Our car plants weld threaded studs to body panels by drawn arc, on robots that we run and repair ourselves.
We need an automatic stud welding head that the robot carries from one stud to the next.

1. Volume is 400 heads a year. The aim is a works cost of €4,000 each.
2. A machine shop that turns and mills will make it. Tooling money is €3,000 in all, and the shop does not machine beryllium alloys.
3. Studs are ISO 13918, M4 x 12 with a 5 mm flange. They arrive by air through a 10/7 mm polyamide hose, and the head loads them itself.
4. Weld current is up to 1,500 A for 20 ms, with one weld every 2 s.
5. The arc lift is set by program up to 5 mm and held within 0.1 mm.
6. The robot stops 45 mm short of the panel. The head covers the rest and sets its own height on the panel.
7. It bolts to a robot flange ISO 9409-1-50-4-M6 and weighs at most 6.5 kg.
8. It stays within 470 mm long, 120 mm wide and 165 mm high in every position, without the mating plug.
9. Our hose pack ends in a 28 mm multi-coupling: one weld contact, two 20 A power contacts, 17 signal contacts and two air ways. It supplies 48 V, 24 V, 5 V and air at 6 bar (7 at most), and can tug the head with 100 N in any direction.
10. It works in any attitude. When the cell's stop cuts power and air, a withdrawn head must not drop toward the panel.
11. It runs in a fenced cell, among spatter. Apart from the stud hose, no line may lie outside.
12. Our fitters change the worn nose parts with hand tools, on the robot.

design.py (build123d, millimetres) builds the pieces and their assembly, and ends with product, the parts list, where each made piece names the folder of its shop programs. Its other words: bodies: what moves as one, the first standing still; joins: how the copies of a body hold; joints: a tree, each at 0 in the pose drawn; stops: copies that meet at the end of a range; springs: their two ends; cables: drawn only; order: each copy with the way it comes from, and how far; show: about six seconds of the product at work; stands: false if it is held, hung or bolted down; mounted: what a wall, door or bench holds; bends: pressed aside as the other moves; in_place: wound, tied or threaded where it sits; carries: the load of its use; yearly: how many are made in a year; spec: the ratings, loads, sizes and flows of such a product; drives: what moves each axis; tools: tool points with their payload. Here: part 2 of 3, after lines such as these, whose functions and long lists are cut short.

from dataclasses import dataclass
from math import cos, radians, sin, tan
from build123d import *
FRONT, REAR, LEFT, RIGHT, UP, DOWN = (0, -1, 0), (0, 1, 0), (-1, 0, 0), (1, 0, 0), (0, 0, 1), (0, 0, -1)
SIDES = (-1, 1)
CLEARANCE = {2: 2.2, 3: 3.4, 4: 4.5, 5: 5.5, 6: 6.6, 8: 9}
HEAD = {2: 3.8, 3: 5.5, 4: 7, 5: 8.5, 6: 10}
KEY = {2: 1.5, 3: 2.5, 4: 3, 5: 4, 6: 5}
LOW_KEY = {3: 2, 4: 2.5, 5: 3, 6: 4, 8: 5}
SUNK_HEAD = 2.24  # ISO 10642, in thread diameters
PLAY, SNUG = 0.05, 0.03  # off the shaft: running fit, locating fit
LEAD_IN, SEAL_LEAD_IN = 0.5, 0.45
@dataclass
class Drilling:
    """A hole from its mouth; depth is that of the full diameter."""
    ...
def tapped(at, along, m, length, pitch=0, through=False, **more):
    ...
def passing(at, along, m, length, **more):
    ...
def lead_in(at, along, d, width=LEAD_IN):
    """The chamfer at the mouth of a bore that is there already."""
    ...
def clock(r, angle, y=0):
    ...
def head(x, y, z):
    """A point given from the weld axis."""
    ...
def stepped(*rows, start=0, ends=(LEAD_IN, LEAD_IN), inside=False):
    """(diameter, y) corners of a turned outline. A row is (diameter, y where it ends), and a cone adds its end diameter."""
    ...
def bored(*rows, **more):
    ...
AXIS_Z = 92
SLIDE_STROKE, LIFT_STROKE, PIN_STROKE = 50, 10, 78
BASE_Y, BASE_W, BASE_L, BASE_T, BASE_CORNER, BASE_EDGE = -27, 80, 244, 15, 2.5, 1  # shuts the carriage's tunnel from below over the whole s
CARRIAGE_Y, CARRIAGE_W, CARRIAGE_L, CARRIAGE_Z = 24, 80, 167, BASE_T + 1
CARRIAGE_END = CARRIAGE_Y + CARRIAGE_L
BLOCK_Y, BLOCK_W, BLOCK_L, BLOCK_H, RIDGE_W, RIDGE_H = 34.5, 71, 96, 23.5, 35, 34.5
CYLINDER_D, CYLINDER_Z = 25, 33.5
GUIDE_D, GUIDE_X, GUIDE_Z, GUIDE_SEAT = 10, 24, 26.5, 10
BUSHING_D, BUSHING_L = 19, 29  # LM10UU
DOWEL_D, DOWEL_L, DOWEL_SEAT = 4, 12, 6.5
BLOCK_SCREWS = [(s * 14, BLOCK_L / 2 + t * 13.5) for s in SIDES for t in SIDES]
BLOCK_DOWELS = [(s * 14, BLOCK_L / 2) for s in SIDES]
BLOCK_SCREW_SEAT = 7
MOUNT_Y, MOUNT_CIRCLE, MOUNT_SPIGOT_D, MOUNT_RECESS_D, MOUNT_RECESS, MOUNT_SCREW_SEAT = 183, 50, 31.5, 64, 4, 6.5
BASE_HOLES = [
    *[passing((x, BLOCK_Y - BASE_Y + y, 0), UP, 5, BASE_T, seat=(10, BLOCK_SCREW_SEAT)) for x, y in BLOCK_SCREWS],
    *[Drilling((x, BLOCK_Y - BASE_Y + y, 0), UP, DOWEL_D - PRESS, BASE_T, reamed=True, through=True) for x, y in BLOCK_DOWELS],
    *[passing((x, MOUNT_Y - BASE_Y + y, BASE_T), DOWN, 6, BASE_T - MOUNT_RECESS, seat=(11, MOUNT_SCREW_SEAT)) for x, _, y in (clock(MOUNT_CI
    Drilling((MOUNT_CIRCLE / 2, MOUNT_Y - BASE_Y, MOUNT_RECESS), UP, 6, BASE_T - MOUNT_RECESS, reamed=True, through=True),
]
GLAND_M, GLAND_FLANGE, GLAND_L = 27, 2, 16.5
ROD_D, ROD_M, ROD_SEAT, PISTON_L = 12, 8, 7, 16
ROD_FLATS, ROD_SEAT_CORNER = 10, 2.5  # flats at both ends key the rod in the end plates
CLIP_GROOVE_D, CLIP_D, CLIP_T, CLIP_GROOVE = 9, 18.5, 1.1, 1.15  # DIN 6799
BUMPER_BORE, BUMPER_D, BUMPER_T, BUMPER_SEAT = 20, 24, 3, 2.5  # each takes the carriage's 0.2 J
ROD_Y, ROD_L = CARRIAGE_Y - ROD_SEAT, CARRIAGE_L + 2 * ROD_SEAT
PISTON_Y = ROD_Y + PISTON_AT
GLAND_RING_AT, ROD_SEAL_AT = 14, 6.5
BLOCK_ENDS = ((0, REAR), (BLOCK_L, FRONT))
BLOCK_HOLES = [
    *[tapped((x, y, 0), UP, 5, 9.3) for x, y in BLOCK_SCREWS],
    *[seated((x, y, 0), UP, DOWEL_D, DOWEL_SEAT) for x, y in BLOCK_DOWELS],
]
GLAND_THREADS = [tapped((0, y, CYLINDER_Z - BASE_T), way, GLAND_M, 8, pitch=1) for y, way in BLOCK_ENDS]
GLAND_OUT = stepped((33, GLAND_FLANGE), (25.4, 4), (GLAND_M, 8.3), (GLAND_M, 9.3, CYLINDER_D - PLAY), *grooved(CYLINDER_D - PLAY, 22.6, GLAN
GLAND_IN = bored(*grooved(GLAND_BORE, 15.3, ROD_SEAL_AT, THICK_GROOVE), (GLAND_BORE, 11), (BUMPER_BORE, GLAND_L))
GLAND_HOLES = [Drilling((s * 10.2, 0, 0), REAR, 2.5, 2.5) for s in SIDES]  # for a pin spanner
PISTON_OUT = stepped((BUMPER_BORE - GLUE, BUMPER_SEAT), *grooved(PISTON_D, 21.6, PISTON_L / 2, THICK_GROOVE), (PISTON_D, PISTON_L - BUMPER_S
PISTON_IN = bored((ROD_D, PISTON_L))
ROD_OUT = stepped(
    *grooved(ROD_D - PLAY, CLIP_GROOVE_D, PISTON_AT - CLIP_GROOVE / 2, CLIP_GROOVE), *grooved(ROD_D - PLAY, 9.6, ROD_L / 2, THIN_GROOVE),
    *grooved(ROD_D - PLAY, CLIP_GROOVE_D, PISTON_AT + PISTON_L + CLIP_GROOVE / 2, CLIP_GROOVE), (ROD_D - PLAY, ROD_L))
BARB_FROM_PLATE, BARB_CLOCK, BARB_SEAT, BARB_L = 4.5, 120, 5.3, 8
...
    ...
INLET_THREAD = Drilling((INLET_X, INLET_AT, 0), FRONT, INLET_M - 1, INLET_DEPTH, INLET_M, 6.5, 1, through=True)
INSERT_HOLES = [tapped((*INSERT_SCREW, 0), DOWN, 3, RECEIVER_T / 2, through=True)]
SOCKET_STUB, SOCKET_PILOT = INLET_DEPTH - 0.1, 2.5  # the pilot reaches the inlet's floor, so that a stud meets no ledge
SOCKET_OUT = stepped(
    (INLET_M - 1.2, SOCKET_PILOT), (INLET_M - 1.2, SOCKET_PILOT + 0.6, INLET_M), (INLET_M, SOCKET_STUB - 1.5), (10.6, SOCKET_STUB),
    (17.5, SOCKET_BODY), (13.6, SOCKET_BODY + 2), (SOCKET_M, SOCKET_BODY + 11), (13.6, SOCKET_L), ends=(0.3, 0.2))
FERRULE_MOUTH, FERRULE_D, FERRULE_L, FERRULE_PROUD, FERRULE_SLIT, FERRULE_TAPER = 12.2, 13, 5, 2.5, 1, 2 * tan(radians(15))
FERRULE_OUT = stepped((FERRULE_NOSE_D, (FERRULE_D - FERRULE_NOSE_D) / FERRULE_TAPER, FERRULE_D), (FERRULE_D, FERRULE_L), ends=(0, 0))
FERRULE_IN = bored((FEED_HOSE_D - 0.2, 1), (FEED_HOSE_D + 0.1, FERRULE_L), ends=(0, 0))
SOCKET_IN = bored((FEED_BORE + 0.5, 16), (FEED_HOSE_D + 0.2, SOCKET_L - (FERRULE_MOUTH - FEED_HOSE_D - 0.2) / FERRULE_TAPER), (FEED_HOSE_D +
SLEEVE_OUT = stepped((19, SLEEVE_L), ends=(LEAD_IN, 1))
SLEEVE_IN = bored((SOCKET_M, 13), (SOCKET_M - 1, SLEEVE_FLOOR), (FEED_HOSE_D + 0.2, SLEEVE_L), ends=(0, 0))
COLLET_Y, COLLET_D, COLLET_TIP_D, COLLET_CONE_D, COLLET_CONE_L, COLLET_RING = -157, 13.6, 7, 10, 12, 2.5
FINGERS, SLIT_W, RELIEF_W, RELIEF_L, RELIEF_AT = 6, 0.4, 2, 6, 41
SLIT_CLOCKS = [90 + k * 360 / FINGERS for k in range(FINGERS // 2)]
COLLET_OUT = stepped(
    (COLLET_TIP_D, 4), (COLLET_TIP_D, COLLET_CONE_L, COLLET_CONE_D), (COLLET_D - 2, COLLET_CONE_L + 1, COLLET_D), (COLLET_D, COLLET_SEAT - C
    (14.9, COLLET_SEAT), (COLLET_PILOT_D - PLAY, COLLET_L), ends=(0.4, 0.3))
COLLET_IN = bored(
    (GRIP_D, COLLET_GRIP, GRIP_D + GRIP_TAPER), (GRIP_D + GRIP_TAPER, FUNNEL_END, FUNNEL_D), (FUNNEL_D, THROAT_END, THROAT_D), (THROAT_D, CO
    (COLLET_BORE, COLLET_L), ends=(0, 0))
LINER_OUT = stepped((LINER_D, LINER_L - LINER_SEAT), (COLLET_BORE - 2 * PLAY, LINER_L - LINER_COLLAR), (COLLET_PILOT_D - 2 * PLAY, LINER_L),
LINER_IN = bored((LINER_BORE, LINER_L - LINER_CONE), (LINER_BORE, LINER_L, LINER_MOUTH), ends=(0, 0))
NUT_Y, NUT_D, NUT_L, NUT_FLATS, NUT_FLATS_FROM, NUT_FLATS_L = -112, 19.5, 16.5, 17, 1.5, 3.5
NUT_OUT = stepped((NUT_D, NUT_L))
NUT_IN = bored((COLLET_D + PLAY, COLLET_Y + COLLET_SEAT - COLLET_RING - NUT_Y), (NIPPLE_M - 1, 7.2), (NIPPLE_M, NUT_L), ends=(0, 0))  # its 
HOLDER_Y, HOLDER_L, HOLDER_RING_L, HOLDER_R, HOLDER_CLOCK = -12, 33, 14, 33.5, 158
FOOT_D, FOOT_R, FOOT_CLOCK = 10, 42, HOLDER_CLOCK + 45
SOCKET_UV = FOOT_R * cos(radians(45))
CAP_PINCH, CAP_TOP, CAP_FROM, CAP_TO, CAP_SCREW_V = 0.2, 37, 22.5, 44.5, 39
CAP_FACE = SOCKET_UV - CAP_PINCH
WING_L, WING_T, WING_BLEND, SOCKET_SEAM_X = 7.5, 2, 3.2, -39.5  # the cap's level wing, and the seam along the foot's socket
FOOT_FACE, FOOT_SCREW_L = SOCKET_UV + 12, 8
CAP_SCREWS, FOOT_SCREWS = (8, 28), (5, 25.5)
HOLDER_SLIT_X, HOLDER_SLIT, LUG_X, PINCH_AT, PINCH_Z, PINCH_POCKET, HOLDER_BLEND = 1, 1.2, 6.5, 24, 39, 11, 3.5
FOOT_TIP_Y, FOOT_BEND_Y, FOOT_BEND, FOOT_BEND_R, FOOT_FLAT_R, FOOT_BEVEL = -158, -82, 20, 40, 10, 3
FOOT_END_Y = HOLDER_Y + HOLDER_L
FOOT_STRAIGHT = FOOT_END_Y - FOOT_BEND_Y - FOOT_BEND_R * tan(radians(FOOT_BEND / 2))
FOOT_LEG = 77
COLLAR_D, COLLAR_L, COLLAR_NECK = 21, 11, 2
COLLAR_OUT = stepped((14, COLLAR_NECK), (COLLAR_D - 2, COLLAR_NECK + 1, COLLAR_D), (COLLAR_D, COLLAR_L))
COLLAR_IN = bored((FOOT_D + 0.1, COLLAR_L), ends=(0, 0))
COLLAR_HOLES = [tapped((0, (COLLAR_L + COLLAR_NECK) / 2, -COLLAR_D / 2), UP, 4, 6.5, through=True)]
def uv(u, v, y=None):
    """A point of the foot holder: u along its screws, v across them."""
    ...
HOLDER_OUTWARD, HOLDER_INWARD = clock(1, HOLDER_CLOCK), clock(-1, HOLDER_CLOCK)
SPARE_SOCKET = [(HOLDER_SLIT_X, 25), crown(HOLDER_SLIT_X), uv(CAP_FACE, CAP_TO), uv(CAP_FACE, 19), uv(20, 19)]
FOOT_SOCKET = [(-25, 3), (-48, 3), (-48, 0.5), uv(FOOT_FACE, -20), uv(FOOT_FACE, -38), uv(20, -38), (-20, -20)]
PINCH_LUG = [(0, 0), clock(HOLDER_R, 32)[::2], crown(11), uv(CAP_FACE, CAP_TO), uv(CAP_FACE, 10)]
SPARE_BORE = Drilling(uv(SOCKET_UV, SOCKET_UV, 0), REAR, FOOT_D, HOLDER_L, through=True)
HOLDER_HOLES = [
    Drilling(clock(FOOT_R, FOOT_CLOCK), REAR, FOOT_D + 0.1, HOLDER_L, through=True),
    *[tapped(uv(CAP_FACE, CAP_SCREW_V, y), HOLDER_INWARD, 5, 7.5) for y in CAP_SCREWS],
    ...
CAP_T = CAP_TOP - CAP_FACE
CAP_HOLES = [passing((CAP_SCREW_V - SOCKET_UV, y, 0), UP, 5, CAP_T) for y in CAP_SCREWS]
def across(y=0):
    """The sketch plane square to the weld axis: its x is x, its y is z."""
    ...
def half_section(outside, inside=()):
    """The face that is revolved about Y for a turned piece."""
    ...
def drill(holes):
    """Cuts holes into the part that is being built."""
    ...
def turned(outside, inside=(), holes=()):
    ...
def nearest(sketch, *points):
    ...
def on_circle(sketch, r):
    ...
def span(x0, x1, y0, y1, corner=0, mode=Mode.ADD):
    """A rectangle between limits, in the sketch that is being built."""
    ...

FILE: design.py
def seam(x, top):
    """The section of a seam in a level face, in the sketch that is being built."""
    Polygon((x - SEAM_W / 2, top), (x, top - SEAM_W / 2), (x + SEAM_W / 2, top), align=None)


# ================================================================ slide
def make_base_plate():
    with BuildPart() as piece:
        with BuildSketch():
            span(-BASE_W / 2, BASE_W / 2, 0, BASE_L, BASE_CORNER)
        extrude(amount=BASE_T)
        levels = piece.edges().group_by(Axis.Z)
        chamfer(levels[0] + levels[-1], BASE_EDGE)
        with BuildSketch():
            with Locations((0, MOUNT_Y - BASE_Y)):
                Circle(MOUNT_RECESS_D / 2)
                Circle((MOUNT_SPIGOT_D - SNUG) / 2, mode=Mode.SUBTRACT)
        extrude(amount=MOUNT_RECESS, mode=Mode.SUBTRACT)
        chamfer([e for e in piece.edges().group_by(Axis.Z)[0].filter_by(GeomType.CIRCLE) if e.is_closed], LEAD_IN)
        drill(BASE_HOLES)
    return piece.part


def make_slide_block():
    with BuildPart() as piece:
        with BuildSketch(across()):
            span(-BLOCK_W / 2, BLOCK_W / 2, 0, BLOCK_H)
            span(-RIDGE_W / 2, RIDGE_W / 2, 0, RIDGE_H)
            with Locations((0, CYLINDER_Z - BASE_T)):
                Circle(CYLINDER_D / 2, mode=Mode.SUBTRACT)
            with Locations([(s * GUIDE_X, GUIDE_Z - BASE_T) for s in SIDES]):
                Circle(GUIDE_D / 2 + 0.5, mode=Mode.SUBTRACT)
        extrude(amount=BLOCK_L, dir=REAR)
        for (y, way), thread in zip(BLOCK_ENDS, GLAND_THREADS):
            with BuildSketch(across(y)):
                with Locations([(s * GUIDE_X, GUIDE_Z - BASE_T) for s in SIDES]):
                    Circle(BUSHING_D / 2)
            extrude(amount=BUSHING_L, dir=way, mode=Mode.SUBTRACT)
            for d, depth in ((thread.d, thread.depth), (thread.thread, thread.thread_depth)):
                with BuildSketch(across(y)):
                    with Locations((0, CYLINDER_Z - BASE_T)):
                        Circle(d / 2)
                extrude(amount=depth, dir=way, mode=Mode.SUBTRACT)
            drill([lead_in((s * GUIDE_X, y, GUIDE_Z - BASE_T), way, BUSHING_D) for s in SIDES])
            drill([lead_in((0, y + way[1] * thread.depth, CYLINDER_Z - BASE_T), way, CYLINDER_D, SEAL_LEAD_IN)])
        drill([*BLOCK_HOLES, TARGET_HOLE])
    return piece.part


def make_gland():
    return turned(GLAND_OUT, GLAND_IN, GLAND_HOLES)


def make_slide_piston():
    return turned(PISTON_OUT, PISTON_IN)


def make_piston_rod():
    with BuildPart() as piece:
        revolve(half_section(ROD_OUT), Axis.Y)
        with BuildSketch():
            for s in SIDES:
                for y, way in ROD_ENDS:
                    span(s * ROD_FLATS / 2 - s * PLAY / 2, s * ROD_D, y, y + way[1] * (ROD_SEAT + LEAD_IN))
        extrude(amount=ROD_D, both=True, mode=Mode.SUBTRACT)
        drill([*ROD_BORES, *ROD_PORTS, *ROD_VENTS])
    return piece.part


def make_guide_rod():
    return turned(GUIDE_OUT)


def make_carriage():
    with BuildPart() as piece:
        with BuildSketch(across()):
            span(-CARRIAGE_W / 2, CARRIAGE_W / 2, CARRIAGE_Z, AXIS_Z)
            with Locations((0, AXIS_Z)):
                Circle(BARREL_D / 2, mode=Mode.SUBTRACT)
            for width, top in ((BLOCK_W, SHOULDER_Z), (RIDGE_W, ROOF_Z)):
                span(-width / 2 - TUNNEL_GAP, width / 2 + TUNNEL_GAP, CARRIAGE_Z, top, mode=Mode.SUBTRACT)
        extrude(amount=CARRIAGE_L, dir=REAR)
        with BuildSketch(Plane.YZ):
            span(BAY_FROM, BAY_TO, DUCT_FLOOR, BAY_LINTEL, BAY_CORNER)
        extrude(amount=CARRIAGE_W / 2, both=True, mode=Mode.SUBTRACT)
        for s in SIDES:
            with BuildSketch(Plane.YZ.offset(s * VALVE_WALL_X)):
                span(BAY_FROM, BAY_TO, BAY_FLOOR, BAY_CEILING, BAY_CORNER)
            extrude(amount=s * (CARRIAGE_W / 2 - VALVE_WALL_X), mode=Mode.SUBTRACT)
        with BuildSketch(Plane.XY.offset(DUCT_FLOOR)):
            span(-DUCT_W / 2, DUCT_W / 2, BAY_FROM, CARRIAGE_L + BAY_CORNER, BAY_CORNER)
        extrude(amount=AXIS_Z - DUCT_FLOOR, mode=Mode.SUBTRACT)
        with BuildSketch(Plane.XY.offset(ROOF_Z)):
            for y0, y1 in HOSE_SLOTS:
                span(HOSE_SLOT_X - HOSE_SLOT_W / 2, HOSE_SLOT_X + HOSE_SLOT_W / 2, y0, y1, HOSE_SLOT_CORNER)
        extrude(amount=HOSE_SLOT_Z - ROOF_Z, mode=Mode.SUBTRACT)
        with BuildSketch(Plane.YZ):
            seam(BRACKET_FROM, AXIS_Z)
        extrude(amount=CARRIAGE_W / 2, both=True, mode=Mode.SUBTRACT)
        with BuildSketch(Plane.YZ.offset(CARRIAGE_W / 2)):
            span(*NICHE)
        extrude(amount=-SWITCH_POCKET, mode=Mode.SUBTRACT)
        drill(CARRIAGE_HOLES)
    return piece.part


def rod_seat(y):
    with BuildSketch(across(y)) as seat:
        with Locations((0, CYLINDER_Z)):
            RectangleRounded(ROD_D, ROD_FLATS, ROD_SEAT_CORNER, rotation=BARB_CLOCK)
    return seat.sketch


def end_plate(top, clear_r, inner, way, holes):
    with BuildPart() as piece:
        with BuildSketch(across()):
            span(-PLATE_W / 2, PLATE_W / 2, CARRIAGE_Z, top, PLATE_CORNER)
            with Locations((0, AXIS_Z)):
                Circle(clear_r, mode=Mode.SUBTRACT)
        extrude(amount=PLATE_T, dir=REAR)
        extrude(rod_seat(inner), amount=ROD_SEAT, dir=way, mode=Mode.SUBTRACT)
        chamfer(piece.faces().sort_by(Axis.Y)[-1 if inner else 0].inner_wires().edges(), LEAD_IN)
        drill(holes)
    return piece.part


def make_front_plate():
    return end_plate(FRONT_PLATE_Z, HOLDER_R + 1.5, PLATE_T, FRONT, FRONT_PLATE_HOLES)


def make_rear_plate():
    return end_plate(AXIS_Z, BARREL_D / 2 + 0.5, 0, REAR, REAR_PLATE_HOLES)


def make_side_cover():
    with BuildPart() as piece:
        with BuildSketch(Plane.YZ):
            span(0, COVER_L, -COVER_H, 0, COVER_CORNER)
            with Locations([(y - COVER_FROM, z - AXIS_Z) for y, z in COVER_SCREWS]):
                Circle(CLEARANCE[4] / 2, mode=Mode.SUBTRACT)
        extrude(amount=COVER_T)
    return piece.part


def make_side_bracket():
    with BuildPart() as piece:
        with BuildSketch(across()):
            span(-BRACKET_T, 0, -BRACKET_DROP, 0)
        extrude(amount=SIDE_BRACKET_L, dir=REAR)
        with BuildSketch(across(LEDGE_FROM)):
            span(-BRACKET_T, LEDGE_W, 0, LEDGE_H)
        extrude(amount=SIDE_BRACKET_L - LEDGE_FROM, dir=REAR)
        drill(SIDE_BRACKET_HOLES)
    return piece.part


def make_cradle_lid():
    with BuildPart() as piece:
        with BuildSketch():
            span(CRADLE_X - LID_W / 2, CRADLE_X + LID_W / 2, CRADLE_FROM, CRADLE_TO, COVER_CORNER)
            with Locations(LID_SCREWS):
                Circle(CLEARANCE[3] / 2, mode=Mode.SUBTRACT)
        extrude(amount=COVER_T)
    return piece.part


def make_feed_cradle():
    with BuildPart() as piece:
        with BuildSketch(across(CRADLE_FROM)) as section:
            with Locations((CRADLE_X, CRADLE_Z + CRADLE_OUT / 2)):
                SlotCenterToCenter(CRADLE_OUT, CRADLE_OUT, rotation=90)
            span(-LEDGE_W, BRACKET_T, 0, CRADLE_Z)
            fillet(nearest(section, *[(x, CRADLE_Z - CRADLE_OUT / 2) for x in (-LEDGE_W, BRACKET_T)]), CRADLE_BLEND)
            with Locations((CRADLE_X, CRADLE_Z + CRADLE_OUT / 2)):
                SlotCenterToCenter(CRADLE_OUT, CRADLE_IN, rotation=90, mode=Mode.SUBTRACT)
            span(-CRADLE_OUT, CRADLE_OUT, CRADLE_TOP, CRADLE_TOP + 2 * CRADLE_OUT, mode=Mode.SUBTRACT)
        extrude(amount=CRADLE_TO - CRADLE_FROM, dir=REAR)
        with BuildSketch(across()):
            span(0, BRACKET_T, -BRACKET_DROP, 0)
        extrude(amount=CRADLE_TO, dir=REAR)
        with BuildSketch(across(LEDGE_FROM)) as rib:
            span(0, BRACKET_T, -BRACKET_DROP, 0)
            span(RIB_X, RIB_X + RIB_W, 0, LEDGE_H)
            fillet(nearest(rib, (RIB_X + RIB_W, 0)), RIB_BLEND)
        extrude(amount=CRADLE_FROM - LEDGE_FROM, dir=REAR)
        drill([CRADLE_FUNNEL, *CRADLE_HOLES])
    return piece.part


# ================================================================ barrel
def make_barrel():
    with BuildPart() as piece:
        revolve(half_section(BARREL_OUT, BARREL_IN), Axis.Y)
        with BuildSketch():
            for s in SIDES:
                span(s * FLAT_X, s * BARREL_D, FLAT_FROM_Y - BARREL_Y, FLAT_TO_Y - BARREL_Y, FLAT_CORNER)
        extrude(amount=BARREL_D / 2, mode=Mode.SUBTRACT)
        with BuildSketch():
            span(-HATCH_W / 2, HATCH_W / 2, HATCH_FROM_Y - BARREL_Y, HATCH_TO_Y - BARREL_Y, FLAT_CORNER)
            span(-NOTCH_W / 2, NOTCH_W / 2, NOTCH_FROM_Y - BARREL_Y, NOTCH_TO_Y - BARREL_Y, FLAT_CORNER)
        extrude(amount=-BARREL_D / 2, mode=Mode.SUBTRACT)
        drill(BARREL_HOLES)
    return piece.part


def make_rear_section():
    with BuildPart() as piece:
        revolve(half_section(TAIL_OUT, TAIL_IN), Axis.Y)
        with BuildSketch():
            span(-NOTCH_W / 2, NOTCH_W / 2, NOTCH_FROM_Y - TAIL_Y, NOTCH_TO_Y - TAIL_Y, FLAT_CORNER)
        extrude(amount=-BARREL_D / 2, mode=Mode.SUBTRACT)
        drill(TAIL_HOLES)
    return piece.part


def make_coupling_flange():
    with BuildPart() as piece:
        with BuildSketch(across()):
            RectangleRounded(FLANGE_W, FLANGE_H, FLANGE_CORNER)
            Circle(COUPLING_D / 2 + 0.1, mode=Mode.SUBTRACT)
        extrude(amount=FLANGE_T, dir=REAR)
        with BuildSketch(across()):
            RectangleRounded(COUPLING_RIM_W + 0.2, COUPLING_RIM_W + 0.2, COUPLING_RIM_CORNER)
        extrude(amount=COUPLING_RIM, dir=REAR, mode=Mode.SUBTRACT)
        drill(FLANGE_HOLES)
    return piece.part


def make_front_carrier():
    return turned(FRONT_CARRIER_OUT, FRONT_CARRIER_IN, FRONT_CARRIER_HOLES)


def make_rear_carrier():
    with BuildPart() as piece:
        revolve(half_section(REAR_CARRIER_OUT, REAR_CARRIER_IN), Axis.Y)
        with BuildSketch(across()):
            span(-BARREL_D, BARREL_D, ARM_Z, ARM_Z + ARM_H + SNUG)
        extrude(amount=ARM_SLOT, dir=REAR, mode=Mode.SUBTRACT)
        with BuildSketch(across()):
            with Locations(COIL_SOCKET):
                RectangleRounded(COIL_SOCKET_W + 2 * PLAY, COIL_SOCKET_W + 2 * PLAY, COIL_SOCKET_CORNER)
        extrude(amount=REAR_CARRIER_L, dir=REAR, mode=Mode.SUBTRACT)
        drill(REAR_CARRIER_HOLES)
    return piece.part


def make_magnet_cup():
    return turned(CUP_OUT, CUP_IN, CUP_HOLES)


def make_magnet_core():
    return turned(CORE_OUT, CORE_IN, CORE_HOLES)


def make_board_arm():
    with BuildPart() as piece:
        Box(ARM_W, ARM_L, ARM_H, align=(Align.CENTER, Align.MIN, Align.MIN))
        drill(ARM_HOLES)
    return piece.part


def make_encoder_board():
    """Its parts are on +z, which faces the shaft."""
    with BuildPart() as piece:
        with BuildSketch():
            span(-BOARD_W / 2, BOARD_W / 2, 0, BOARD_L)
            with Locations([(-x, y - BOARD_Y) for x, y in BOARD_SCREWS]):
                Circle(CLEARANCE[2] / 2, mode=Mode.SUBTRACT)
        extrude(amount=BOARD_T)
    return piece.part


def boot_section():
    with BuildSketch() as section:
        add(half_section(BOOT_OUT, BOOT_IN))
        fillet(nearest(section, *[(d / 2, y) for d, y in BOOT_OUT[:3] + BOOT_IN[5:7]]), BOOT_ROUND)
    return section.sketch


def make_boot():
    with BuildPart() as piece:
        revolve(boot_section().faces(), Axis.Y)
    return piece.part


# ================================================================ lifted pieces
def make_lift_shaft():
    with BuildPart() as piece:
        revolve(half_section(SHAFT_OUT, SHAFT_IN), Axis.Y)
        with BuildSketch(across(YOKE_Y - SHAFT_Y)):
            for s in SIDES:
                span(-SHAFT_D, SHAFT_D, s * SHAFT_FLATS / 2, s * SHAFT_D)
        extrude(amount=SPRING_Y - YOKE_Y, dir=REAR, mode=Mode.SUBTRACT)
        drill(SHAFT_HOLES)
    return piece.part


def yoke_window():
    with BuildSketch(across()) as window:
        RectangleRounded(SHAFT_BODY_D, SHAFT_FLATS + SNUG, YOKE_CORNER)
    return window.sketch


def make_keeper_yoke():
    with BuildPart() as piece:
        with BuildSketch(across()) as section:
            Circle(YOKE_HUB_R)
            for turn in (0, 90):
                Rectangle(BARREL_D, 2 * YOKE_ARM, rotation=turn)
            Circle(YOKE_R, mode=Mode.INTERSECT)
            fillet(on_circle(section, YOKE_HUB_R), YOKE_BLEND)
        extrude(amount=YOKE_T, dir=REAR)
        extrude(yoke_window(), amount=YOKE_T, dir=REAR, mode=Mode.SUBTRACT)
        chamfer(piece.faces().sort_by(Axis.Y)[0].inner_wires().edges(), 0.3)
        with BuildSketch(across()):
            span(-BARREL_D, 0, -YOKE_SLIT / 2, YOKE_SLIT / 2)
        extrude(amount=YOKE_T, dir=REAR, mode=Mode.SUBTRACT)
        drill([*YOKE_KEEPERS, *YOKE_HOLES])
    return piece.part


def make_coil_former():
    with BuildPart() as piece:
        revolve(half_section(FORMER_OUT, FORMER_IN), Axis.Y)
        with BuildSketch():
            with Locations((0, FORMER_PLATE + 1 + FORMER_L / 2)):
                SlotOverall(FORMER_L, FORMER_SLIT, rotation=90)
        extrude(amount=-WINDING_D, mode=Mode.SUBTRACT)
        drill(FORMER_HOLES)
    return piece.part


def make_coil_insulator():
    return turned(INSULATOR_OUT, INSULATOR_IN)


def make_nose_flange():
    return turned(NOSE_OUT, NOSE_IN, NOSE_HOLES)


def make_end_wall():
    return turned(WALL_OUT, WALL_IN)


def make_loading_piston():
    return turned(LOADER_OUT, LOADER_IN, LOADER_HOLES)


def make_loading_pin():
    return turned(PIN_OUT)


def sleeve(bore, d, length):
    with BuildPart() as piece:
        with BuildSketch():
            Circle(d / 2)
            Circle(bore / 2, mode=Mode.SUBTRACT)
        extrude(amount=length)
    return piece.part


def make_main_spring():
    return sleeve(SPRING_D - 2 * SPRING_WIRE, SPRING_D, SPRING_L)


def make_detent_spring():
    return sleeve(DETENT_SPRING_D - 2 * DETENT_WIRE, DETENT_SPRING_D, DETENT_SPRING_L)


def make_ring_nut():
    with BuildPart() as piece:
        revolve(half_section(RING_NUT_OUT, RING_NUT_IN), Axis.Y)
        with BuildSketch(across()):
            with PolarLocations(RING_NUT_D / 2 - FLUTE_DEPTH + FLUTE_W / 2 + 0.1, FLUTES, start_angle=180 / FLUTES):
                RectangleRounded(FLUTE_W, FLUTE_W, FLUTE_CORNER)
        extrude(amount=RING_NUT_GRIP, dir=REAR, mode=Mode.SUBTRACT)
    return piece.part


def make_receiver_flange():
    return turned(ADAPTER_OUT, ADAPTER_IN, ADAPTER_HOLES)


def channel_line():
    """The stud's way from the inlet to the weld axis."""
    with BuildLine() as line:
        bend = JernArc((INLET_X, CHANNEL_START), (0, -1), CHANNEL_BEND, -BRANCH_ANGLE)
        run = Line(bend @ 1, bend @ 1 + (bend % 1) * CHANNEL_RUN)
        JernArc(run @ 1, run % 1, MERGE_BEND, BRANCH_ANGLE - MERGE_ANGLE)
    return line.wire()


def channel():
    with BuildPart() as room:
        with BuildSketch(Plane((INLET_X, CHANNEL_START, 0), z_dir=FRONT)):
            Circle(CHANNEL_D / 2)
        sweep(path=channel_line())
        with Locations((0, MERGE_AT, 0)):
            Sphere(CHANNEL_D / 2 + SNUG)
    return room.part

def insert_outline(play=0):
    """The pocket through which the channel is milled, and the insert that shuts it."""
    half = INSERT_W / 2 - play
    with BuildSketch() as outline:
        add(Face(channel_line().offset_2d(half)))
        span(INLET_X - half, INLET_X + half, CHANNEL_START, INLET_AT)
        span(0, 2 * INLET_X, INSERT_END - play, INLET_AT, mode=Mode.SUBTRACT)
        with Locations(Location(INSERT_SCREW, -BRANCH_ANGLE) * Pos(INSERT_LOBE / 2, 0)):
            SlotCenterToCenter(INSERT_LOBE, INSERT_LOBE - 2 * play)
        roots = [(Location(INSERT_SCREW, -BRANCH_ANGLE) * Pos(INSERT_LOBE / 2, s * INSERT_LOBE / 2)).position for s in SIDES]
        fillet(nearest(outline, *[(p.X, p.Y) for p in roots]), INSERT_BLEND + play)
        fillet(nearest(outline, *[(INLET_X + s * half, INSERT_END) for s in SIDES]), INSERT_BLEND - play)
    return outline.sketch


def make_receiver():
    half = RECEIVER_T / 2
    crotch = (half, BRANCH_ELBOW[1] - (BRANCH_ELBOW[0] - half) / tan(SLANT))
    throat = (INLET_X - INLET_W / 2, 0)
    with BuildPart() as piece:
        with BuildSketch() as outline:
            Polygon(
                (-half, -RECEIVER_L), (half, -RECEIVER_L), crotch, BRANCH_ELBOW, (INLET_X + INLET_W / 2, BRANCH_HEEL), (INLET_X + INLET_W / 2, INLET_AT),
                (throat[0], INLET_AT), throat, (RECEIVER_BACK_X, 0), (RECEIVER_BACK_X, RECEIVER_STEP[0]), (-half, RECEIVER_STEP[1]), align=None)
            fillet(nearest(outline, crotch), BRANCH_BLEND)
            fillet(nearest(outline, throat, (-half, RECEIVER_STEP[1])), THROAT_BLEND)
        extrude(amount=half, both=True)
        revolve(half_section(NIPPLE_OUT), Axis.Y)
        extrude(insert_outline(), amount=half, dir=DOWN, mode=Mode.SUBTRACT)
        add(channel(), mode=Mode.SUBTRACT)
        drill([RECEIVER_MOUTH, *RECEIVER_HOLES, INLET_THREAD])
    return piece.part


def make_channel_insert():
    with BuildPart() as piece:
        extrude(insert_outline(PLAY), amount=RECEIVER_T / 2, dir=DOWN)
        add(channel(), mode=Mode.SUBTRACT)
        drill([
            Drilling((INLET_X, INLET_AT, 0), FRONT, CHANNEL_D, INLET_AT - CHANNEL_START, through=True),
            Drilling((0, 0, 0), FRONT, PIN_D + 1, -MERGE_AT, through=True), RECEIVER_MOUTH, *INSERT_HOLES])
    return piece.part


def make_feed_socket():
    return turned(SOCKET_OUT, SOCKET_IN)


def make_feed_ring():
    with BuildPart() as piece:
        revolve(half_section(FERRULE_OUT, FERRULE_IN), Axis.Y)
        with BuildSketch():
            span(-FERRULE_SLIT / 2, FERRULE_SLIT / 2, 0, FERRULE_L)
        extrude(amount=FERRULE_D, mode=Mode.SUBTRACT)
    return piece.part


def make_feed_sleeve():
    return turned(SLEEVE_OUT, SLEEVE_IN)


def make_collet():
    with BuildPart() as piece:
        revolve(half_section(COLLET_OUT, COLLET_IN), Axis.Y)
        for angle in SLIT_CLOCKS:
            with BuildSketch(Plane((0, 0, 0), x_dir=clock(1, angle - 90), z_dir=clock(1, angle))):
                span(-SLIT_W / 2, SLIT_W / 2, 0, RELIEF_AT)
                with Locations((0, RELIEF_AT)):
                    SlotOverall(RELIEF_L, RELIEF_W, rotation=90)
            extrude(amount=COLLET_D, both=True, mode=Mode.SUBTRACT)
    return piece.part


def make_stud_guide():
    return turned(LINER_OUT, LINER_IN)


def make_collet_nut():
    with BuildPart() as piece:
        revolve(half_section(NUT_OUT, NUT_IN), Axis.Y)
        with BuildSketch(across(NUT_FLATS_FROM)):
            Circle(NUT_D)
            Rectangle(NUT_FLATS, NUT_FLATS, mode=Mode.SUBTRACT)
        extrude(amount=NUT_FLATS_L, dir=REAR, mode=Mode.SUBTRACT)
    return piece.part


# ================================================================ foot
def pinch_pocket():
    with BuildSketch(across(HOLDER_L - HOLDER_RING_L)) as pocket:
        span(LUG_X, BARREL_D, 0, BARREL_D)
        Circle(HOLDER_R, mode=Mode.SUBTRACT)
        fillet(nearest(pocket, (LUG_X, HOLDER_R)), HOLDER_BLEND)
    return pocket.sketch


def make_foot_holder():
    ring_from = HOLDER_L - HOLDER_RING_L
    with BuildPart() as piece:
        with BuildSketch(across(ring_from)) as ring:
            Circle(HOLDER_R)
            Polygon(*PINCH_LUG, align=None)
            Polygon(*FOOT_SOCKET, align=None)
            fillet([v for v in on_circle(ring, HOLDER_R) if v.X < 0] + nearest(ring, FOOT_SOCKET[3]), HOLDER_BLEND)
            Circle(BARREL_D / 2 + PLAY / 2, mode=Mode.SUBTRACT)
            span(HOLDER_SLIT_X, HOLDER_SLIT_X + HOLDER_SLIT, 0, BARREL_D, mode=Mode.SUBTRACT)
        extrude(amount=HOLDER_RING_L, dir=REAR)
        extrude(pinch_pocket(), amount=PINCH_POCKET, dir=REAR, mode=Mode.SUBTRACT)
        with BuildSketch(across()) as sockets:
            Polygon(*SPARE_SOCKET, align=None)
            Polygon(*FOOT_SOCKET, align=None)
            Circle(HOLDER_R, mode=Mode.SUBTRACT)
            fillet(nearest(sockets, FOOT_SOCKET[3]), HOLDER_BLEND)
        extrude(amount=ring_from, dir=REAR)
        with BuildSketch(across()):
            seam(SOCKET_SEAM_X, FOOT_SOCKET[0][1])
        extrude(amount=HOLDER_L, dir=REAR, mode=Mode.SUBTRACT)
        drill([lead_in((0, HOLDER_L, 0), FRONT, BARREL_D + PLAY), SPARE_BORE, *HOLDER_HOLES])
    return piece.part


def make_socket_cap():
    with BuildPart() as piece:
        with BuildSketch(across()) as section:
            heel, toe, root = (CAP_FROM - SOCKET_UV, 0), (CAP_TO - SOCKET_UV, 0), (CAP_FROM - SOCKET_UV, CAP_T)
            tip = [(Location(root, 270 - HOLDER_CLOCK) * Pos(WING_L, t)).position for t in (0, WING_T)]
            Polygon(heel, toe, (toe[0], CAP_T), root, *[(p.X, p.Y) for p in tip], align=None)
            fillet(nearest(section, root), WING_BLEND)
            with Locations((0, -CAP_PINCH)):
                Circle(FOOT_D / 2, mode=Mode.SUBTRACT)
        extrude(amount=HOLDER_L, dir=REAR)
        drill(CAP_HOLES)
    return piece.part


def foot_trim():
    """The line that the foot's tip is milled to: a flat toward the collet, the sole, and a bevel outside."""
    sole, flat = FOOT_TIP_Y - FOOT_END_Y, FOOT_R - FOOT_FLAT_R
    heel = (FOOT_BEND_Y - FOOT_TIP_Y) * tan(radians(FOOT_BEND)) - FOOT_BEVEL
    return [(flat, sole + 2 * FOOT_D), (flat, sole), (heel, sole), (heel - FOOT_D, sole + FOOT_D)]


def make_foot():
    """From its rear end toward -y, bent toward +x."""
    trim = foot_trim()
    with BuildPart() as piece:
        with BuildLine() as line:
            shank = Line((0, 0), (0, -FOOT_STRAIGHT))
            bend = JernArc(shank @ 1, shank % 1, FOOT_BEND_R, FOOT_BEND)
            Line(bend @ 1, bend @ 1 + (bend % 1) * FOOT_LEG)
        with BuildSketch(across()):
            Circle(FOOT_D / 2)
        sweep(path=line.wire())
        with BuildSketch():
            Polygon(*trim, (trim[3][0], trim[1][1] - FOOT_D), (FOOT_R, trim[1][1] - FOOT_D), (FOOT_R, trim[0][1]), align=None)
        extrude(amount=FOOT_D, both=True, mode=Mode.SUBTRACT)
    return piece.part


def make_foot_collar():
    return turned(COLLAR_OUT, COLLAR_IN, COLLAR_HOLES)


# ================================================================ bought parts
STANDING, HANGING = (Align.CENTER, Align.CENTER, Align.MIN), (Align.CENTER, Align.CENTER, Align.MAX)


def screw(head, m, length, key, key_depth):
    """head: its (radius, z) corners from the top down to the shank."""
    top = head[0][1]
    with BuildPart() as piece:
        with BuildSketch(Plane.XZ):
            Polygon((0, -length), (0.38 * m, -length), (m / 2, 0.12 * m - length), *head[::-1], (0, top), align=None)
        revolve(axis=Axis.Z)
        with BuildSketch(Plane.XY.offset(top)):
            RegularPolygon(key / 2, 6, major_radius=False)
        extrude(amount=-key_depth, mode=Mode.SUBTRACT)
    return piece.part


def make_cap_screw(m, length):
    r = HEAD[m] / 2
    return screw([(0.9 * r, m), (r, 0.9 * m), (r, 0), (m / 2, 0)], m, length, KEY[m], 0.55 * m)


def make_sunk_screw(m, length):
    r = SUNK_HEAD * m / 2
    return screw([(r, 0), (m / 2, m / 2 - r)], m, length, LOW_KEY[m], 0.44 * m)


def make_button_screw(m, length):
    return screw([(0.4 * m, 0.55 * m), (0.68 * m, 0.42 * m), (0.86 * m, 0.22 * m), (0.95 * m, 0.08 * m), (0.95 * m, 0), (m / 2, 0)], m, length, LOW_KEY[m], 0.33 * m)


def make_set_screw(m, length):
    return screw([(m / 2, 0)], m, length, m / 2, min(0.39 * length, 0.5 * m))


def make_keeper():
    r = (KEEPER_D - SNUG) / 2
    return screw([(4.6, 4.5), (5, 4.1), (5, 0), (r, 0), (r, -KEEPER_L), (KEEPER_M / 2, -KEEPER_L)], KEEPER_M, KEEPER_L + KEEPER_THREAD, 3, 3)


def make_clip():
    """It is open toward +x."""
    with BuildPart() as piece:
        with BuildSketch():
            Circle(CLIP_D / 2)
            Circle(CLIP_GROOVE_D / 2, mode=Mode.SUBTRACT)
            span(0, CLIP_D, -0.42 * CLIP_GROOVE_D, 0.42 * CLIP_GROOVE_D, mode=Mode.SUBTRACT)
        extrude(amount=CLIP_T)
    return piece.part


def make_lock_nut():
    with BuildPart() as piece:
        with BuildSketch():
            RegularPolygon(4, 6, major_radius=False)
            Circle(2.5, mode=Mode.SUBTRACT)
        extrude(amount=2.7)
    return piece.part


def make_dowel(d, length):
    with BuildPart() as piece:
        Cylinder(d / 2, length, align=STANDING)
        chamfer(piece.edges().filter_by(GeomType.CIRCLE), d / 10)
    return piece.part


def make_o_ring(bore, cord):
    with BuildPart() as piece:
        Torus((bore + cord) / 2, cord / 2)
    return piece.part


def make_ball():
    with BuildPart() as piece:
        Sphere(BALL_D / 2)
    return piece.part


def make_ball_bushing():
    return turned(stepped((BUSHING_D, BUSHING_L)), bored((GUIDE_D + SNUG, BUSHING_L)))


def make_barb():
    with BuildPart() as piece:
        with BuildSketch():
            RegularPolygon(2.25, 6, major_radius=False)
        extrude(amount=3)
        Cylinder(1.5, BARB_L, align=STANDING)
        Cylinder(1.5, 2.2, align=HANGING)
        Hole(1)
    return piece.part


def make_swivel():
    """Its stud points to -z and its barb to +y."""
    with BuildPart() as piece:
        Cylinder(4, 10, align=STANDING)
        Cylinder(2.5, 2.8, align=HANGING)
        with BuildSketch(across()):
            with Locations((0, SWIVEL_BARB_H)):
                Circle(1.25)
        extrude(amount=SWIVEL_BARB_L, dir=REAR)
        drill([Drilling((0, 0, -2.8), UP, 2.5, 11.2), Drilling((0, SWIVEL_BARB_L, SWIVEL_BARB_H), FRONT, 1, SWIVEL_BARB_L, through=True)])
    return piece.part


VALVE_PORTS = {  # y and z from the middle of the body's top face
    -1: {"supply": (-31, -12), "plug": (-22, -15.5), "front": (-9, -19), "rear": (4, -19)},
    1: {"supply": (31, -16), "plug": (22, -12.5), "front": (-11, -12), "rear": (6, -12)}}
VALVE_BARB, SOLENOID_L = 4, 22


def make_valve(side):
    """It hangs under z = 0 with its exhausts upward and its barbs toward the weld axis."""
    ports = VALVE_PORTS[side]
    with BuildPart() as piece:
        Box(VALVE_W, VALVE_L, VALVE_H, align=HANGING)
        with BuildSketch(Plane.YZ):
            span(side * VALVE_L / 2, side * (VALVE_L / 2 + SOLENOID_L), -VALVE_H, -5)
        extrude(amount=VALVE_W / 2, both=True)
        with BuildSketch(Plane.YZ):
            with Locations(ports["supply"], ports["front"], ports["rear"]):
                Circle(1.5)
            with Locations(ports["plug"]):
                Rectangle(7, 5)
        extrude(amount=-side * (VALVE_W / 2 + VALVE_BARB))
        drill([passing((side * VALVE_W / 2, t * VALVE_SCREW_STEP / 2, VALVE_SCREW_Z - VALVE_TOP), (-side, 0, 0), 3, VALVE_W, seat=(6, VALVE_SCREW_SEAT)) for t in SIDES])
        drill([tapped((0, y - THROTTLE_AT, 0), DOWN, 5, EXHAUST_DEPTH) for y in THROTTLES])
    return piece.part


def make_check_valve():
    with BuildPart() as piece:
        Cylinder(CHECK_VALVE_D / 2, CHECK_VALVE_L - VALVE_BARB, align=STANDING)
        Cylinder(1.5, CHECK_VALVE_L, align=STANDING)
        Cylinder(2.5, CHECK_VALVE_STUD, align=HANGING)
        Hole(1)
    return piece.part


def make_throttle():
    with BuildPart() as piece:
        Cylinder(3.1, THROTTLE_TOP - VALVE_TOP, align=STANDING)
        Cylinder(2.5, THROTTLE_STUD, align=HANGING)
        with BuildSketch(Plane.XY.offset(THROTTLE_TOP - VALVE_TOP)):
            RegularPolygon(1.25, 6, major_radius=False)
        extrude(amount=-2.5, mode=Mode.SUBTRACT)
        Hole(0.75)
    return piece.part


def make_switch():
    with BuildPart() as piece:
        Cylinder(2.5, SWITCH_L, align=HANGING)
        with BuildSketch():
            RegularPolygon(3, 6, major_radius=False)
        extrude(amount=SWITCH_HEAD)
    return piece.part


def make_lug():
    """The ferrule that is pressed on the braid's end; it hangs under z = 0."""
    with BuildPart() as piece:
        with BuildSketch():
            span(-BRAID_W / 2, BRAID_W / 2, LUG_Y - LUG_SCREW_Y, LUG_Y + LUG_L - LUG_SCREW_Y)
            Circle(CLEARANCE[6] / 2, mode=Mode.SUBTRACT)
        extrude(amount=-BRAID_T)
    return piece.part


def keyed_plug(width, height):
    """The section of a small connector's plug, in the sketch that is being built: one corner is cut off."""
    Polygon((-width / 2, -height / 2), (width / 2, -height / 2), (width / 2, height / 2 - 1.5), (width / 2 - 1.5, height / 2), (-width / 2, height / 2), align=None)


def make_socket(width, height, corner, length, plug, depth):
    """Its mouth is at y = 0."""
    with BuildPart() as piece:
        with BuildSketch(across()):
            RectangleRounded(width, height, corner)
        extrude(amount=length, dir=REAR)
        with BuildSketch(across()):
            keyed_plug(*plug)
        extrude(amount=depth, dir=REAR, mode=Mode.SUBTRACT)
    return piece.part


def make_plug(plug, depth):
    """Half of it stands out of the socket's mouth at y = 0."""
    with BuildPart() as piece:
        with BuildSketch(across()):
            keyed_plug(*plug)
        extrude(amount=depth, both=True)
    return piece.part


def keyed_bore():
    with BuildSketch(across(-COUPLING_NECK)) as section:
        Circle(COUPLING_BORE / 2)
        span(-1.5, 1.5, 11, COUPLING_D, mode=Mode.SUBTRACT)
    return section.sketch


def make_coupling():
    """Its rim starts at y = 0."""
    with BuildPart() as piece:
        revolve(half_section(stepped((COUPLING_D - PLAY, COUPLING_L), start=-COUPLING_NECK)), Axis.Y)
        with BuildSketch(across()):
            RectangleRounded(COUPLING_RIM_W, COUPLING_RIM_W, COUPLING_RIM_CORNER)
        extrude(amount=COUPLING_RIM, dir=REAR)
        extrude(keyed_bore(), amount=COUPLING_NECK + COUPLING_L, dir=REAR, mode=Mode.SUBTRACT)
    return piece.part


def make_contact_insert():
    """Its face shows the weld pin, the signal plug, two power pins and two air nipples."""
    with BuildPart() as piece:
        extrude(keyed_bore(), amount=COUPLING_NECK + COUPLING_L - COUPLING_MOUTH, dir=REAR)
        with BuildSketch(across(COUPLING_L - COUPLING_MOUTH)):
            with Locations(WELD_PIN, SIGNAL_PLUG):
                Circle(4)
            with Locations(POWER_PINS):
                Circle(1.25)
            with Locations(*AIR_WAYS.values()):
                Circle(2.2)
                Circle(1.25, mode=Mode.SUBTRACT)
        extrude(amount=10, dir=REAR)
        with BuildSketch(across(-COUPLING_NECK)):
            with Locations(WELD_PIN):
                Circle(CRIMP_D / 2)
        extrude(amount=CRIMP_L, dir=FRONT)
        with BuildSketch(across(-COUPLING_NECK)):
            with Locations(AIR_WAYS[1]):
                Circle(1.5)
        extrude(amount=VALVE_BARB, dir=FRONT)
        drill([tapped((AIR_WAYS[-1][0], -COUPLING_NECK, AIR_WAYS[-1][1]), REAR, 5, CHECK_VALVE_STUD + 2)])
    return piece.part


# ================================================================ places
def on_axis(y, roll=0):
    return Location(head(0, y, 0), (0, -roll, 0))


def facing(at, way):
    """Puts a standard part's origin at a point, with its +z along way."""
    return Plane(at, z_dir=way).location


ON_CARRIAGE = Location((0, CARRIAGE_Y, 0))
ON_CRADLE_TOP = Location((CARRIAGE_W / 2, CARRIAGE_Y + BRACKET_FROM, AXIS_Z + CRADLE_TOP))
ON_RECEIVER = on_axis(RECEIVER_Y, RECEIVER_ROLL)
ON_INLET = ON_RECEIVER * Location((INLET_X, INLET_AT - SOCKET_STUB, 0))
ON_HOLDER = on_axis(HOLDER_Y)
DETENT_PLACES = [on_axis(LOADER_Y + DETENT_AT, a - 90) for a in DETENT_CLOCKS]
TURNED_ROUND = Rot(0, 0, 180)
GLAND_PLACES = [Location((0, BLOCK_Y - GLAND_FLANGE, CYLINDER_Z)), Location((0, BLOCK_Y + BLOCK_L + GLAND_FLANGE, CYLINDER_Z)) * TURNED_ROUND]
ON_ROD = Location((0, ROD_Y, CYLINDER_Z), (0, 90 - BARB_CLOCK, 0))
ON_COIL_SOCKET = Location(head(COIL_SOCKET[0], REAR_CARRIER_Y, COIL_SOCKET[1]))
ON_SWITCH_SOCKET = ON_CARRIAGE * Location((SWITCH_SOCKET_X, SWITCH_SOCKET_AT, DUCT_FLOOR + SWITCH_SOCKET[1] / 2))
CONTACTS_Y = TAIL_END - COUPLING_NECK
PLATE_FACES = ((CARRIAGE_Y, -1), (CARRIAGE_END, 1))  # where each end plate meets the carriage, and the way it faces
GUIDE_SCREW_L = 14

if __name__ == "__main__":
    m4x10, m5x16 = make_cap_screw(4, 10), make_cap_screw(5, 16)
    dowel, bushing, gland, guide_rod = make_dowel(DOWEL_D, DOWEL_L), make_ball_bushing(), make_gland(), make_guide_rod()
    side_cover, insulator, bore_ring = make_side_cover(), make_coil_insulator(), make_o_ring(13.5, 1.5)
    assembly = Compound(children=[
        Location((0, BASE_Y, 0)) * make_base_plate(),  # Base plate-1
        Location((0, BLOCK_Y, BASE_T)) * make_slide_block(),  # Slide block-1
        Location((0, BLOCK_Y, BASE_T)) * facing(TARGET_HOLE.at, RIGHT) * make_sunk_screw(3, 6),  # Target screw-1
        *[facing((x, BLOCK_Y + y, BLOCK_SCREW_SEAT), DOWN) * m5x16 for x, y in BLOCK_SCREWS],  # Block screw
        *[Location((x, BLOCK_Y + y, BASE_T - DOWEL_L / 2)) * dowel for x, y in BLOCK_DOWELS],  # Block dowel
        *[Location((s * GUIDE_X, y, GUIDE_Z)) * bushing for y in (BLOCK_Y, BLOCK_Y + BLOCK_L - BUSHING_L) for s in SIDES],  # Ball bushing
        *[place * gland for place in GLAND_PLACES],  # Gland
        *[place * facing((0, GLAND_RING_AT, 0), REAR) * make_o_ring(22.5, 1.5) for place in GLAND_PLACES],  # Gland ring
        *[place * facing((0, ROD_SEAL_AT, 0), REAR) * make_o_ring(12, 2) for place in GLAND_PLACES],  # Rod seal
        Location((0, PISTON_Y, CYLINDER_Z)) * make_slide_piston(),  # Slide piston-1
        facing((0, PISTON_Y + PISTON_L / 2, CYLINDER_Z), REAR) * make_o_ring(21.5, 2),  # Slide piston ring-1
        *[facing((0, PISTON_Y + y, CYLINDER_Z), way) * sleeve(BUMPER_BORE, BUMPER_D, BUMPER_T) for y, way in ((BUMPER_SEAT, FRONT), (PISTON_L - BUMPER_SEAT, REAR))],  # Bumper
        ON_ROD * make_piston_rod(),  # Piston rod-1
        facing((0, PISTON_Y + PISTON_L / 2, CYLINDER_Z), REAR) * make_o_ring(9.5, 1.5),  # Rod ring-1
        *[Location((0, y, CYLINDER_Z), (-90, 0, 90)) * make_clip() for y in (PISTON_Y - CLIP_T, PISTON_Y + PISTON_L)],  # Piston clip
        *[ON_ROD * Location((0, port.at[1], BARB_SEAT)) * make_barb() for port in ROD_PORTS],  # Rod barb
        *[Location((s * GUIDE_X, CARRIAGE_Y + (CARRIAGE_L - GUIDE_L) / 2, GUIDE_Z)) * guide_rod for s in SIDES],  # Guide rod
        ON_CARRIAGE * make_carriage(),  # Carriage-1
        Location((0, CARRIAGE_Y - PLATE_T, 0)) * make_front_plate(),  # Front plate-1
        Location((0, CARRIAGE_END, 0)) * make_rear_plate(),  # Rear plate-1
        *[facing((x, y + w * (PLATE_T - PLATE_SCREW_SEAT), z), (0, w, 0)) * m5x16 for y, w in PLATE_FACES for x, z in PLATE_SCREWS],  # Plate screw
        *[facing((x, y - DOWEL_L / 2, z), REAR) * dowel for y, w in PLATE_FACES for x, z in PLATE_DOWELS],  # Plate dowel
        *[facing((0, y + w * PLATE_T, CYLINDER_Z), (0, w, 0)) * make_sunk_screw(ROD_M, 16) for y, w in PLATE_FACES],  # Rod screw
        *[facing((s * (GUIDE_X + GUIDE_D / 2 + GUIDE_SCREW_L), y + w * GUIDE_SCREW_AT, GUIDE_Z), (s, 0, 0)) * make_cap_screw(4, GUIDE_SCREW_L) for s in SIDES for y, w in PLATE_FACES],  # Guide screw
        facing((STOP_X, BLOCK_Y + BLOCK_L + SLIDE_STROKE + BUMPER_T - BUMPER_SEAT + STOP_L, STOP_Z), REAR) * make_set_screw(5, STOP_L),  # Stop screw-1
        Location((STOP_X, CARRIAGE_END + PLATE_T, STOP_Z), (-90, 0, 0)) * make_lock_nut(),  # Stop nut-1
        *[Location((x, CARRIAGE_Y + COVER_FROM, AXIS_Z)) * side_cover for x in (-CARRIAGE_W / 2 - COVER_T, CARRIAGE_W / 2)],  # Side cover
        *[ON_CARRIAGE * facing((s * (CARRIAGE_W / 2 + COVER_T), y, z), (s, 0, 0)) * m4x10 for s in SIDES for y, z in COVER_SCREWS],  # Cover screw
        Location((-CARRIAGE_W / 2, CARRIAGE_Y + BRACKET_FROM, AXIS_Z)) * make_side_bracket(),  # Side bracket-1
        Location((CARRIAGE_W / 2, CARRIAGE_Y + BRACKET_FROM, AXIS_Z)) * make_feed_cradle(),  # Feed cradle-1
        ON_CRADLE_TOP * make_cradle_lid(),  # Cradle lid-1
        *[ON_CRADLE_TOP * Location((x, y, COVER_T)) * make_cap_screw(3, LID_SCREW_L) for x, y in LID_SCREWS],  # Lid screw
        *[ON_CARRIAGE * facing((s * (CARRIAGE_W / 2 + BRACKET_T), y, AXIS_Z - BRACKET_SCREW_DROP), (s, 0, 0)) * make_button_screw(4, 10) for s in SIDES for y in BRACKET_SCREWS],  # Bracket screw
        *[ON_CARRIAGE * facing((-CARRIAGE_W / 2 - 0.8 * k, EARTH_AT, AXIS_Z - BRACKET_SCREW_DROP), LEFT) * sleeve(4.3, 9, 0.8) for k in range(2)],  # Earth washer
        ON_CARRIAGE * facing((-CARRIAGE_W / 2 - 1.6, EARTH_AT, AXIS_Z - BRACKET_SCREW_DROP), LEFT) * make_cap_screw(4, 8),  # Earth screw-1
        ON_CARRIAGE * Location((-VALVE_X, VALVES[-1], VALVE_TOP)) * make_valve(-1),  # Slide valve-1
        ON_CARRIAGE * Location((VALVE_X, VALVES[1], VALVE_TOP)) * make_valve(1),  # Pin valve-1
        *[ON_CARRIAGE * facing((s * (VALVE_WALL_X + VALVE_W - VALVE_SCREW_SEAT), y, VALVE_SCREW_Z), (s, 0, 0)) * make_cap_screw(3, 12) for s, y in VALVE_SCREWS],  # Valve screw
        *[ON_CARRIAGE * Location((THROTTLE_X, y, VALVE_TOP)) * make_throttle() for y in THROTTLES],  # Throttle
        ON_CARRIAGE * facing((SWITCH_X, SWITCH_AT, SWITCH_Z), RIGHT) * make_switch(),  # Slide switch-1
        ON_SWITCH_SOCKET * make_socket(*SWITCH_SOCKET, SWITCH_PLUG, SWITCH_PLUG_L),  # Switch socket-1
        ON_SWITCH_SOCKET * make_plug(SWITCH_PLUG, SWITCH_PLUG_L),  # Switch plug-1
        on_axis(BARREL_Y) * make_barrel(),  # Barrel-1
        *[ON_CARRIAGE * facing(head(*clock(BARREL_SCREW_R, a, BARREL_SCREW_ATS[0])), clock(1, a)) * make_cap_screw(5, 10) for a in BARREL_SCREW_CLOCKS],  # Barrel screw
        *[ON_CARRIAGE * facing(head(*clock(BARREL_SCREW_R, a, BARREL_SCREW_ATS[1])), clock(1, a)) * m5x16 for a in BARREL_SCREW_CLOCKS],  # Cup floor screw
        ON_CARRIAGE * facing((0, BARREL_DOWEL_AT, AXIS_Z - BARREL_BORE / 2 - 0.5), DOWN) * dowel,  # Barrel dowel-1
        on_axis(FRONT_CARRIER_Y) * make_front_carrier(),  # Front carrier-1
        on_axis(REAR_CARRIER_Y) * make_rear_carrier(),  # Rear carrier-1
        *[facing(head(*clock(SHELL_SCREW_R, a, y)), clock(1, a)) * make_sunk_screw(3, 12) for y, a in SHELL_SCREWS],  # Carrier screw
        facing(head(0, FRONT_CARRIER_Y, 0), REAR) * sleeve(*FRONT_BUSH),  # Front bush-1
        facing(head(0, CUP_Y, 0), FRONT) * sleeve(*REAR_BUSH),  # Rear bush-1
        *[facing(head(0, y, z), way) * sleeve(KEEPER_D + 0.4, BUFFER_D - 0.1, BUFFER_T) for y, way in ((FRONT_CARRIER_Y + BUFFER_SUNK, FRONT), (YOKE_Y - BUFFER_T, REAR)) for z in KEEPERS],  # Buffer
        on_axis(CUP_Y) * make_magnet_cup(),  # Magnet cup-1
        facing(head(*clock(SHELL_SCREW_R, CUP_SCREW[1], CUP_SCREW[0])), clock(1, CUP_SCREW[1])) * make_sunk_screw(3, 6),  # Cup wall screw-1
        on_axis(TAIL_Y - CUP_FLOOR - CORE_L) * make_magnet_core(),  # Magnet core-1
        facing(head(0, TAIL_Y, 0), REAR) * make_cap_screw(6, 16),  # Core screw-1
        facing(head(0, MAGNET_Y, 0), REAR) * sleeve(MAGNET_BORE, CUP_BORE - PLAY, MAGNET_L),  # Magnet-1
        ON_COIL_SOCKET * make_socket(COIL_SOCKET_W, COIL_SOCKET_W, COIL_SOCKET_CORNER, REAR_CARRIER_L + TERMINAL_T, COIL_PLUG, COIL_PLUG_L),  # Coil socket-1
        ON_COIL_SOCKET * make_plug(COIL_PLUG, COIL_PLUG_L),  # Coil plug-1
        Location(head(0, ARM_Y, ARM_Z)) * make_board_arm(),  # Board arm-1
        *[facing(head(x, CUP_Y - ARM_SCREW_SEAT, z), REAR) * make_cap_screw(3, 12) for x, z in ARM_SCREWS],  # Arm screw
        Location(head(0, BOARD_Y, ARM_Z), (0, 180, 0)) * make_encoder_board(),  # Encoder board-1
        *[facing(head(x, y, BOARD_Z), DOWN) * make_cap_screw(2, 6) for x, y in BOARD_SCREWS],  # Board screw
        on_axis(TAIL_Y) * make_rear_section(),  # Rear section-1

        *[facing(head(*clock(SHELL_SCREW_R, a, y)), clock(1, a)) * make_sunk_screw(3, 6) for y, a in TAIL_SCREWS],  # Section screw
        on_axis(TAIL_END) * make_coupling(),  # Coupling-1
        on_axis(TAIL_END) * make_contact_insert(),  # Contact insert-1
        facing(head(AIR_WAYS[-1][0], CONTACTS_Y, AIR_WAYS[-1][1]), FRONT) * make_check_valve(),  # Check valve-1
        on_axis(TAIL_END) * make_coupling_flange(),  # Coupling flange-1
        *[facing(head(x, TAIL_END + FLANGE_T, z), REAR) * make_cap_screw(4, 25) for x, z in FLANGE_SCREWS],  # Flange screw
        on_axis(LIP_Y) * make_boot(),  # Boot-1
        ON_HOLDER * make_foot_holder(),  # Foot holder-1
        ON_HOLDER * Location(uv(CAP_FACE, SOCKET_UV, 0), (0, 90 - HOLDER_CLOCK, 0)) * make_socket_cap(),  # Socket cap-1
        *[ON_HOLDER * facing(uv(CAP_TOP, CAP_SCREW_V, y), HOLDER_OUTWARD) * make_cap_screw(5, 14) for y in CAP_SCREWS],  # Cap screw
        *[ON_HOLDER * facing(uv(SOCKET_UV + FOOT_D / 2 + FOOT_SCREW_L, -SOCKET_UV, y), HOLDER_OUTWARD) * make_cap_screw(5, FOOT_SCREW_L) for y in FOOT_SCREWS],  # Foot screw
        ON_HOLDER * facing((LUG_X, PINCH_AT, PINCH_Z), RIGHT) * make_cap_screw(5, 12),  # Pinch screw-1
        Location(head(*clock(FOOT_R, FOOT_CLOCK, FOOT_END_Y)), (0, 180 - FOOT_CLOCK, 0)) * make_foot(),  # Foot-1
        Location(head(*clock(FOOT_R, FOOT_CLOCK, HOLDER_Y - COLLAR_L))) * make_foot_collar(),  # Foot collar-1
        facing(head(*clock(FOOT_R, FOOT_CLOCK, HOLDER_Y - (COLLAR_L - COLLAR_NECK) / 2)), DOWN) * Pos(0, 0, FOOT_D / 2 + 5) * make_set_screw(4, 5),  # Collar screw-1
        facing(head(0, REAR_CARRIER_Y, 0), REAR) * sleeve(*SPRING_WASHER),  # Seat washer-1
        facing(head(0, SPRING_Y, 0), REAR) * make_main_spring(),  # Main spring-1
        on_axis(SHAFT_Y) * make_lift_shaft(),  # Lift shaft-1
        *[Location(head(r, y, 0), (0, 90, 0)) * make_swivel() for y, r in SWIVELS],  # Air swivel
        Location(head(0, SCALE_Y + SCALE_L / 2, SHAFT_FLATS / 2)) * Box(SCALE_W, SCALE_L, SCALE_T, align=STANDING),  # Scale strip-1
        on_axis(YOKE_Y) * make_keeper_yoke(),  # Keeper yoke-1
        Location(head(YOKE_SCREW_X, YOKE_Y + YOKE_T / 2, YOKE_ARM - 3)) * m4x10,  # Clamp screw-1
        *[facing(head(0, YOKE_Y + KEEPER_SUNK - KEEPER_L, z), FRONT) * make_keeper() for z in KEEPERS],  # Keeper screw
        Location(head(0, LUG_SCREW_Y, -SHAFT_FLATS / 2)) * make_lug(),  # Cable lug-1
        facing(head(0, LUG_SCREW_Y, -SHAFT_FLATS / 2 - BRAID_T), DOWN) * sleeve(6.4, 12, 1.6),  # Lug washer-1
        facing(head(0, LUG_SCREW_Y, -SHAFT_FLATS / 2 - BRAID_T - 1.6), DOWN) * make_cap_screw(6, 16),  # Lug screw-1
        *[place * insulator for place in (on_axis(FORMER_Y - INSULATOR_T), on_axis(COIL_WASHER_Y) * TURNED_ROUND)],  # Coil insulator
        on_axis(FORMER_Y) * make_coil_former(),  # Coil former-1
        facing(head(0, FORMER_Y + FORMER_PLATE, 0), REAR) * sleeve(WINDING_BORE, WINDING_D, WINDING_L),  # Winding-1
        Location(head(0, FORMER_Y - TERMINAL_T / 2, TERMINAL_R)) * Box(TERMINAL_W, TERMINAL_T, TERMINAL_H),  # Coil terminal-1
        facing(head(0, COIL_WASHER_Y, 0), REAR) * sleeve(*COIL_WASHER),  # Coil washer-1
        facing(head(0, COIL_WASHER_Y + COIL_WASHER[2], 0), REAR) * make_cap_screw(5, 12),  # Coil screw-1
        on_axis(WALL_Y) * make_end_wall(),  # End wall-1
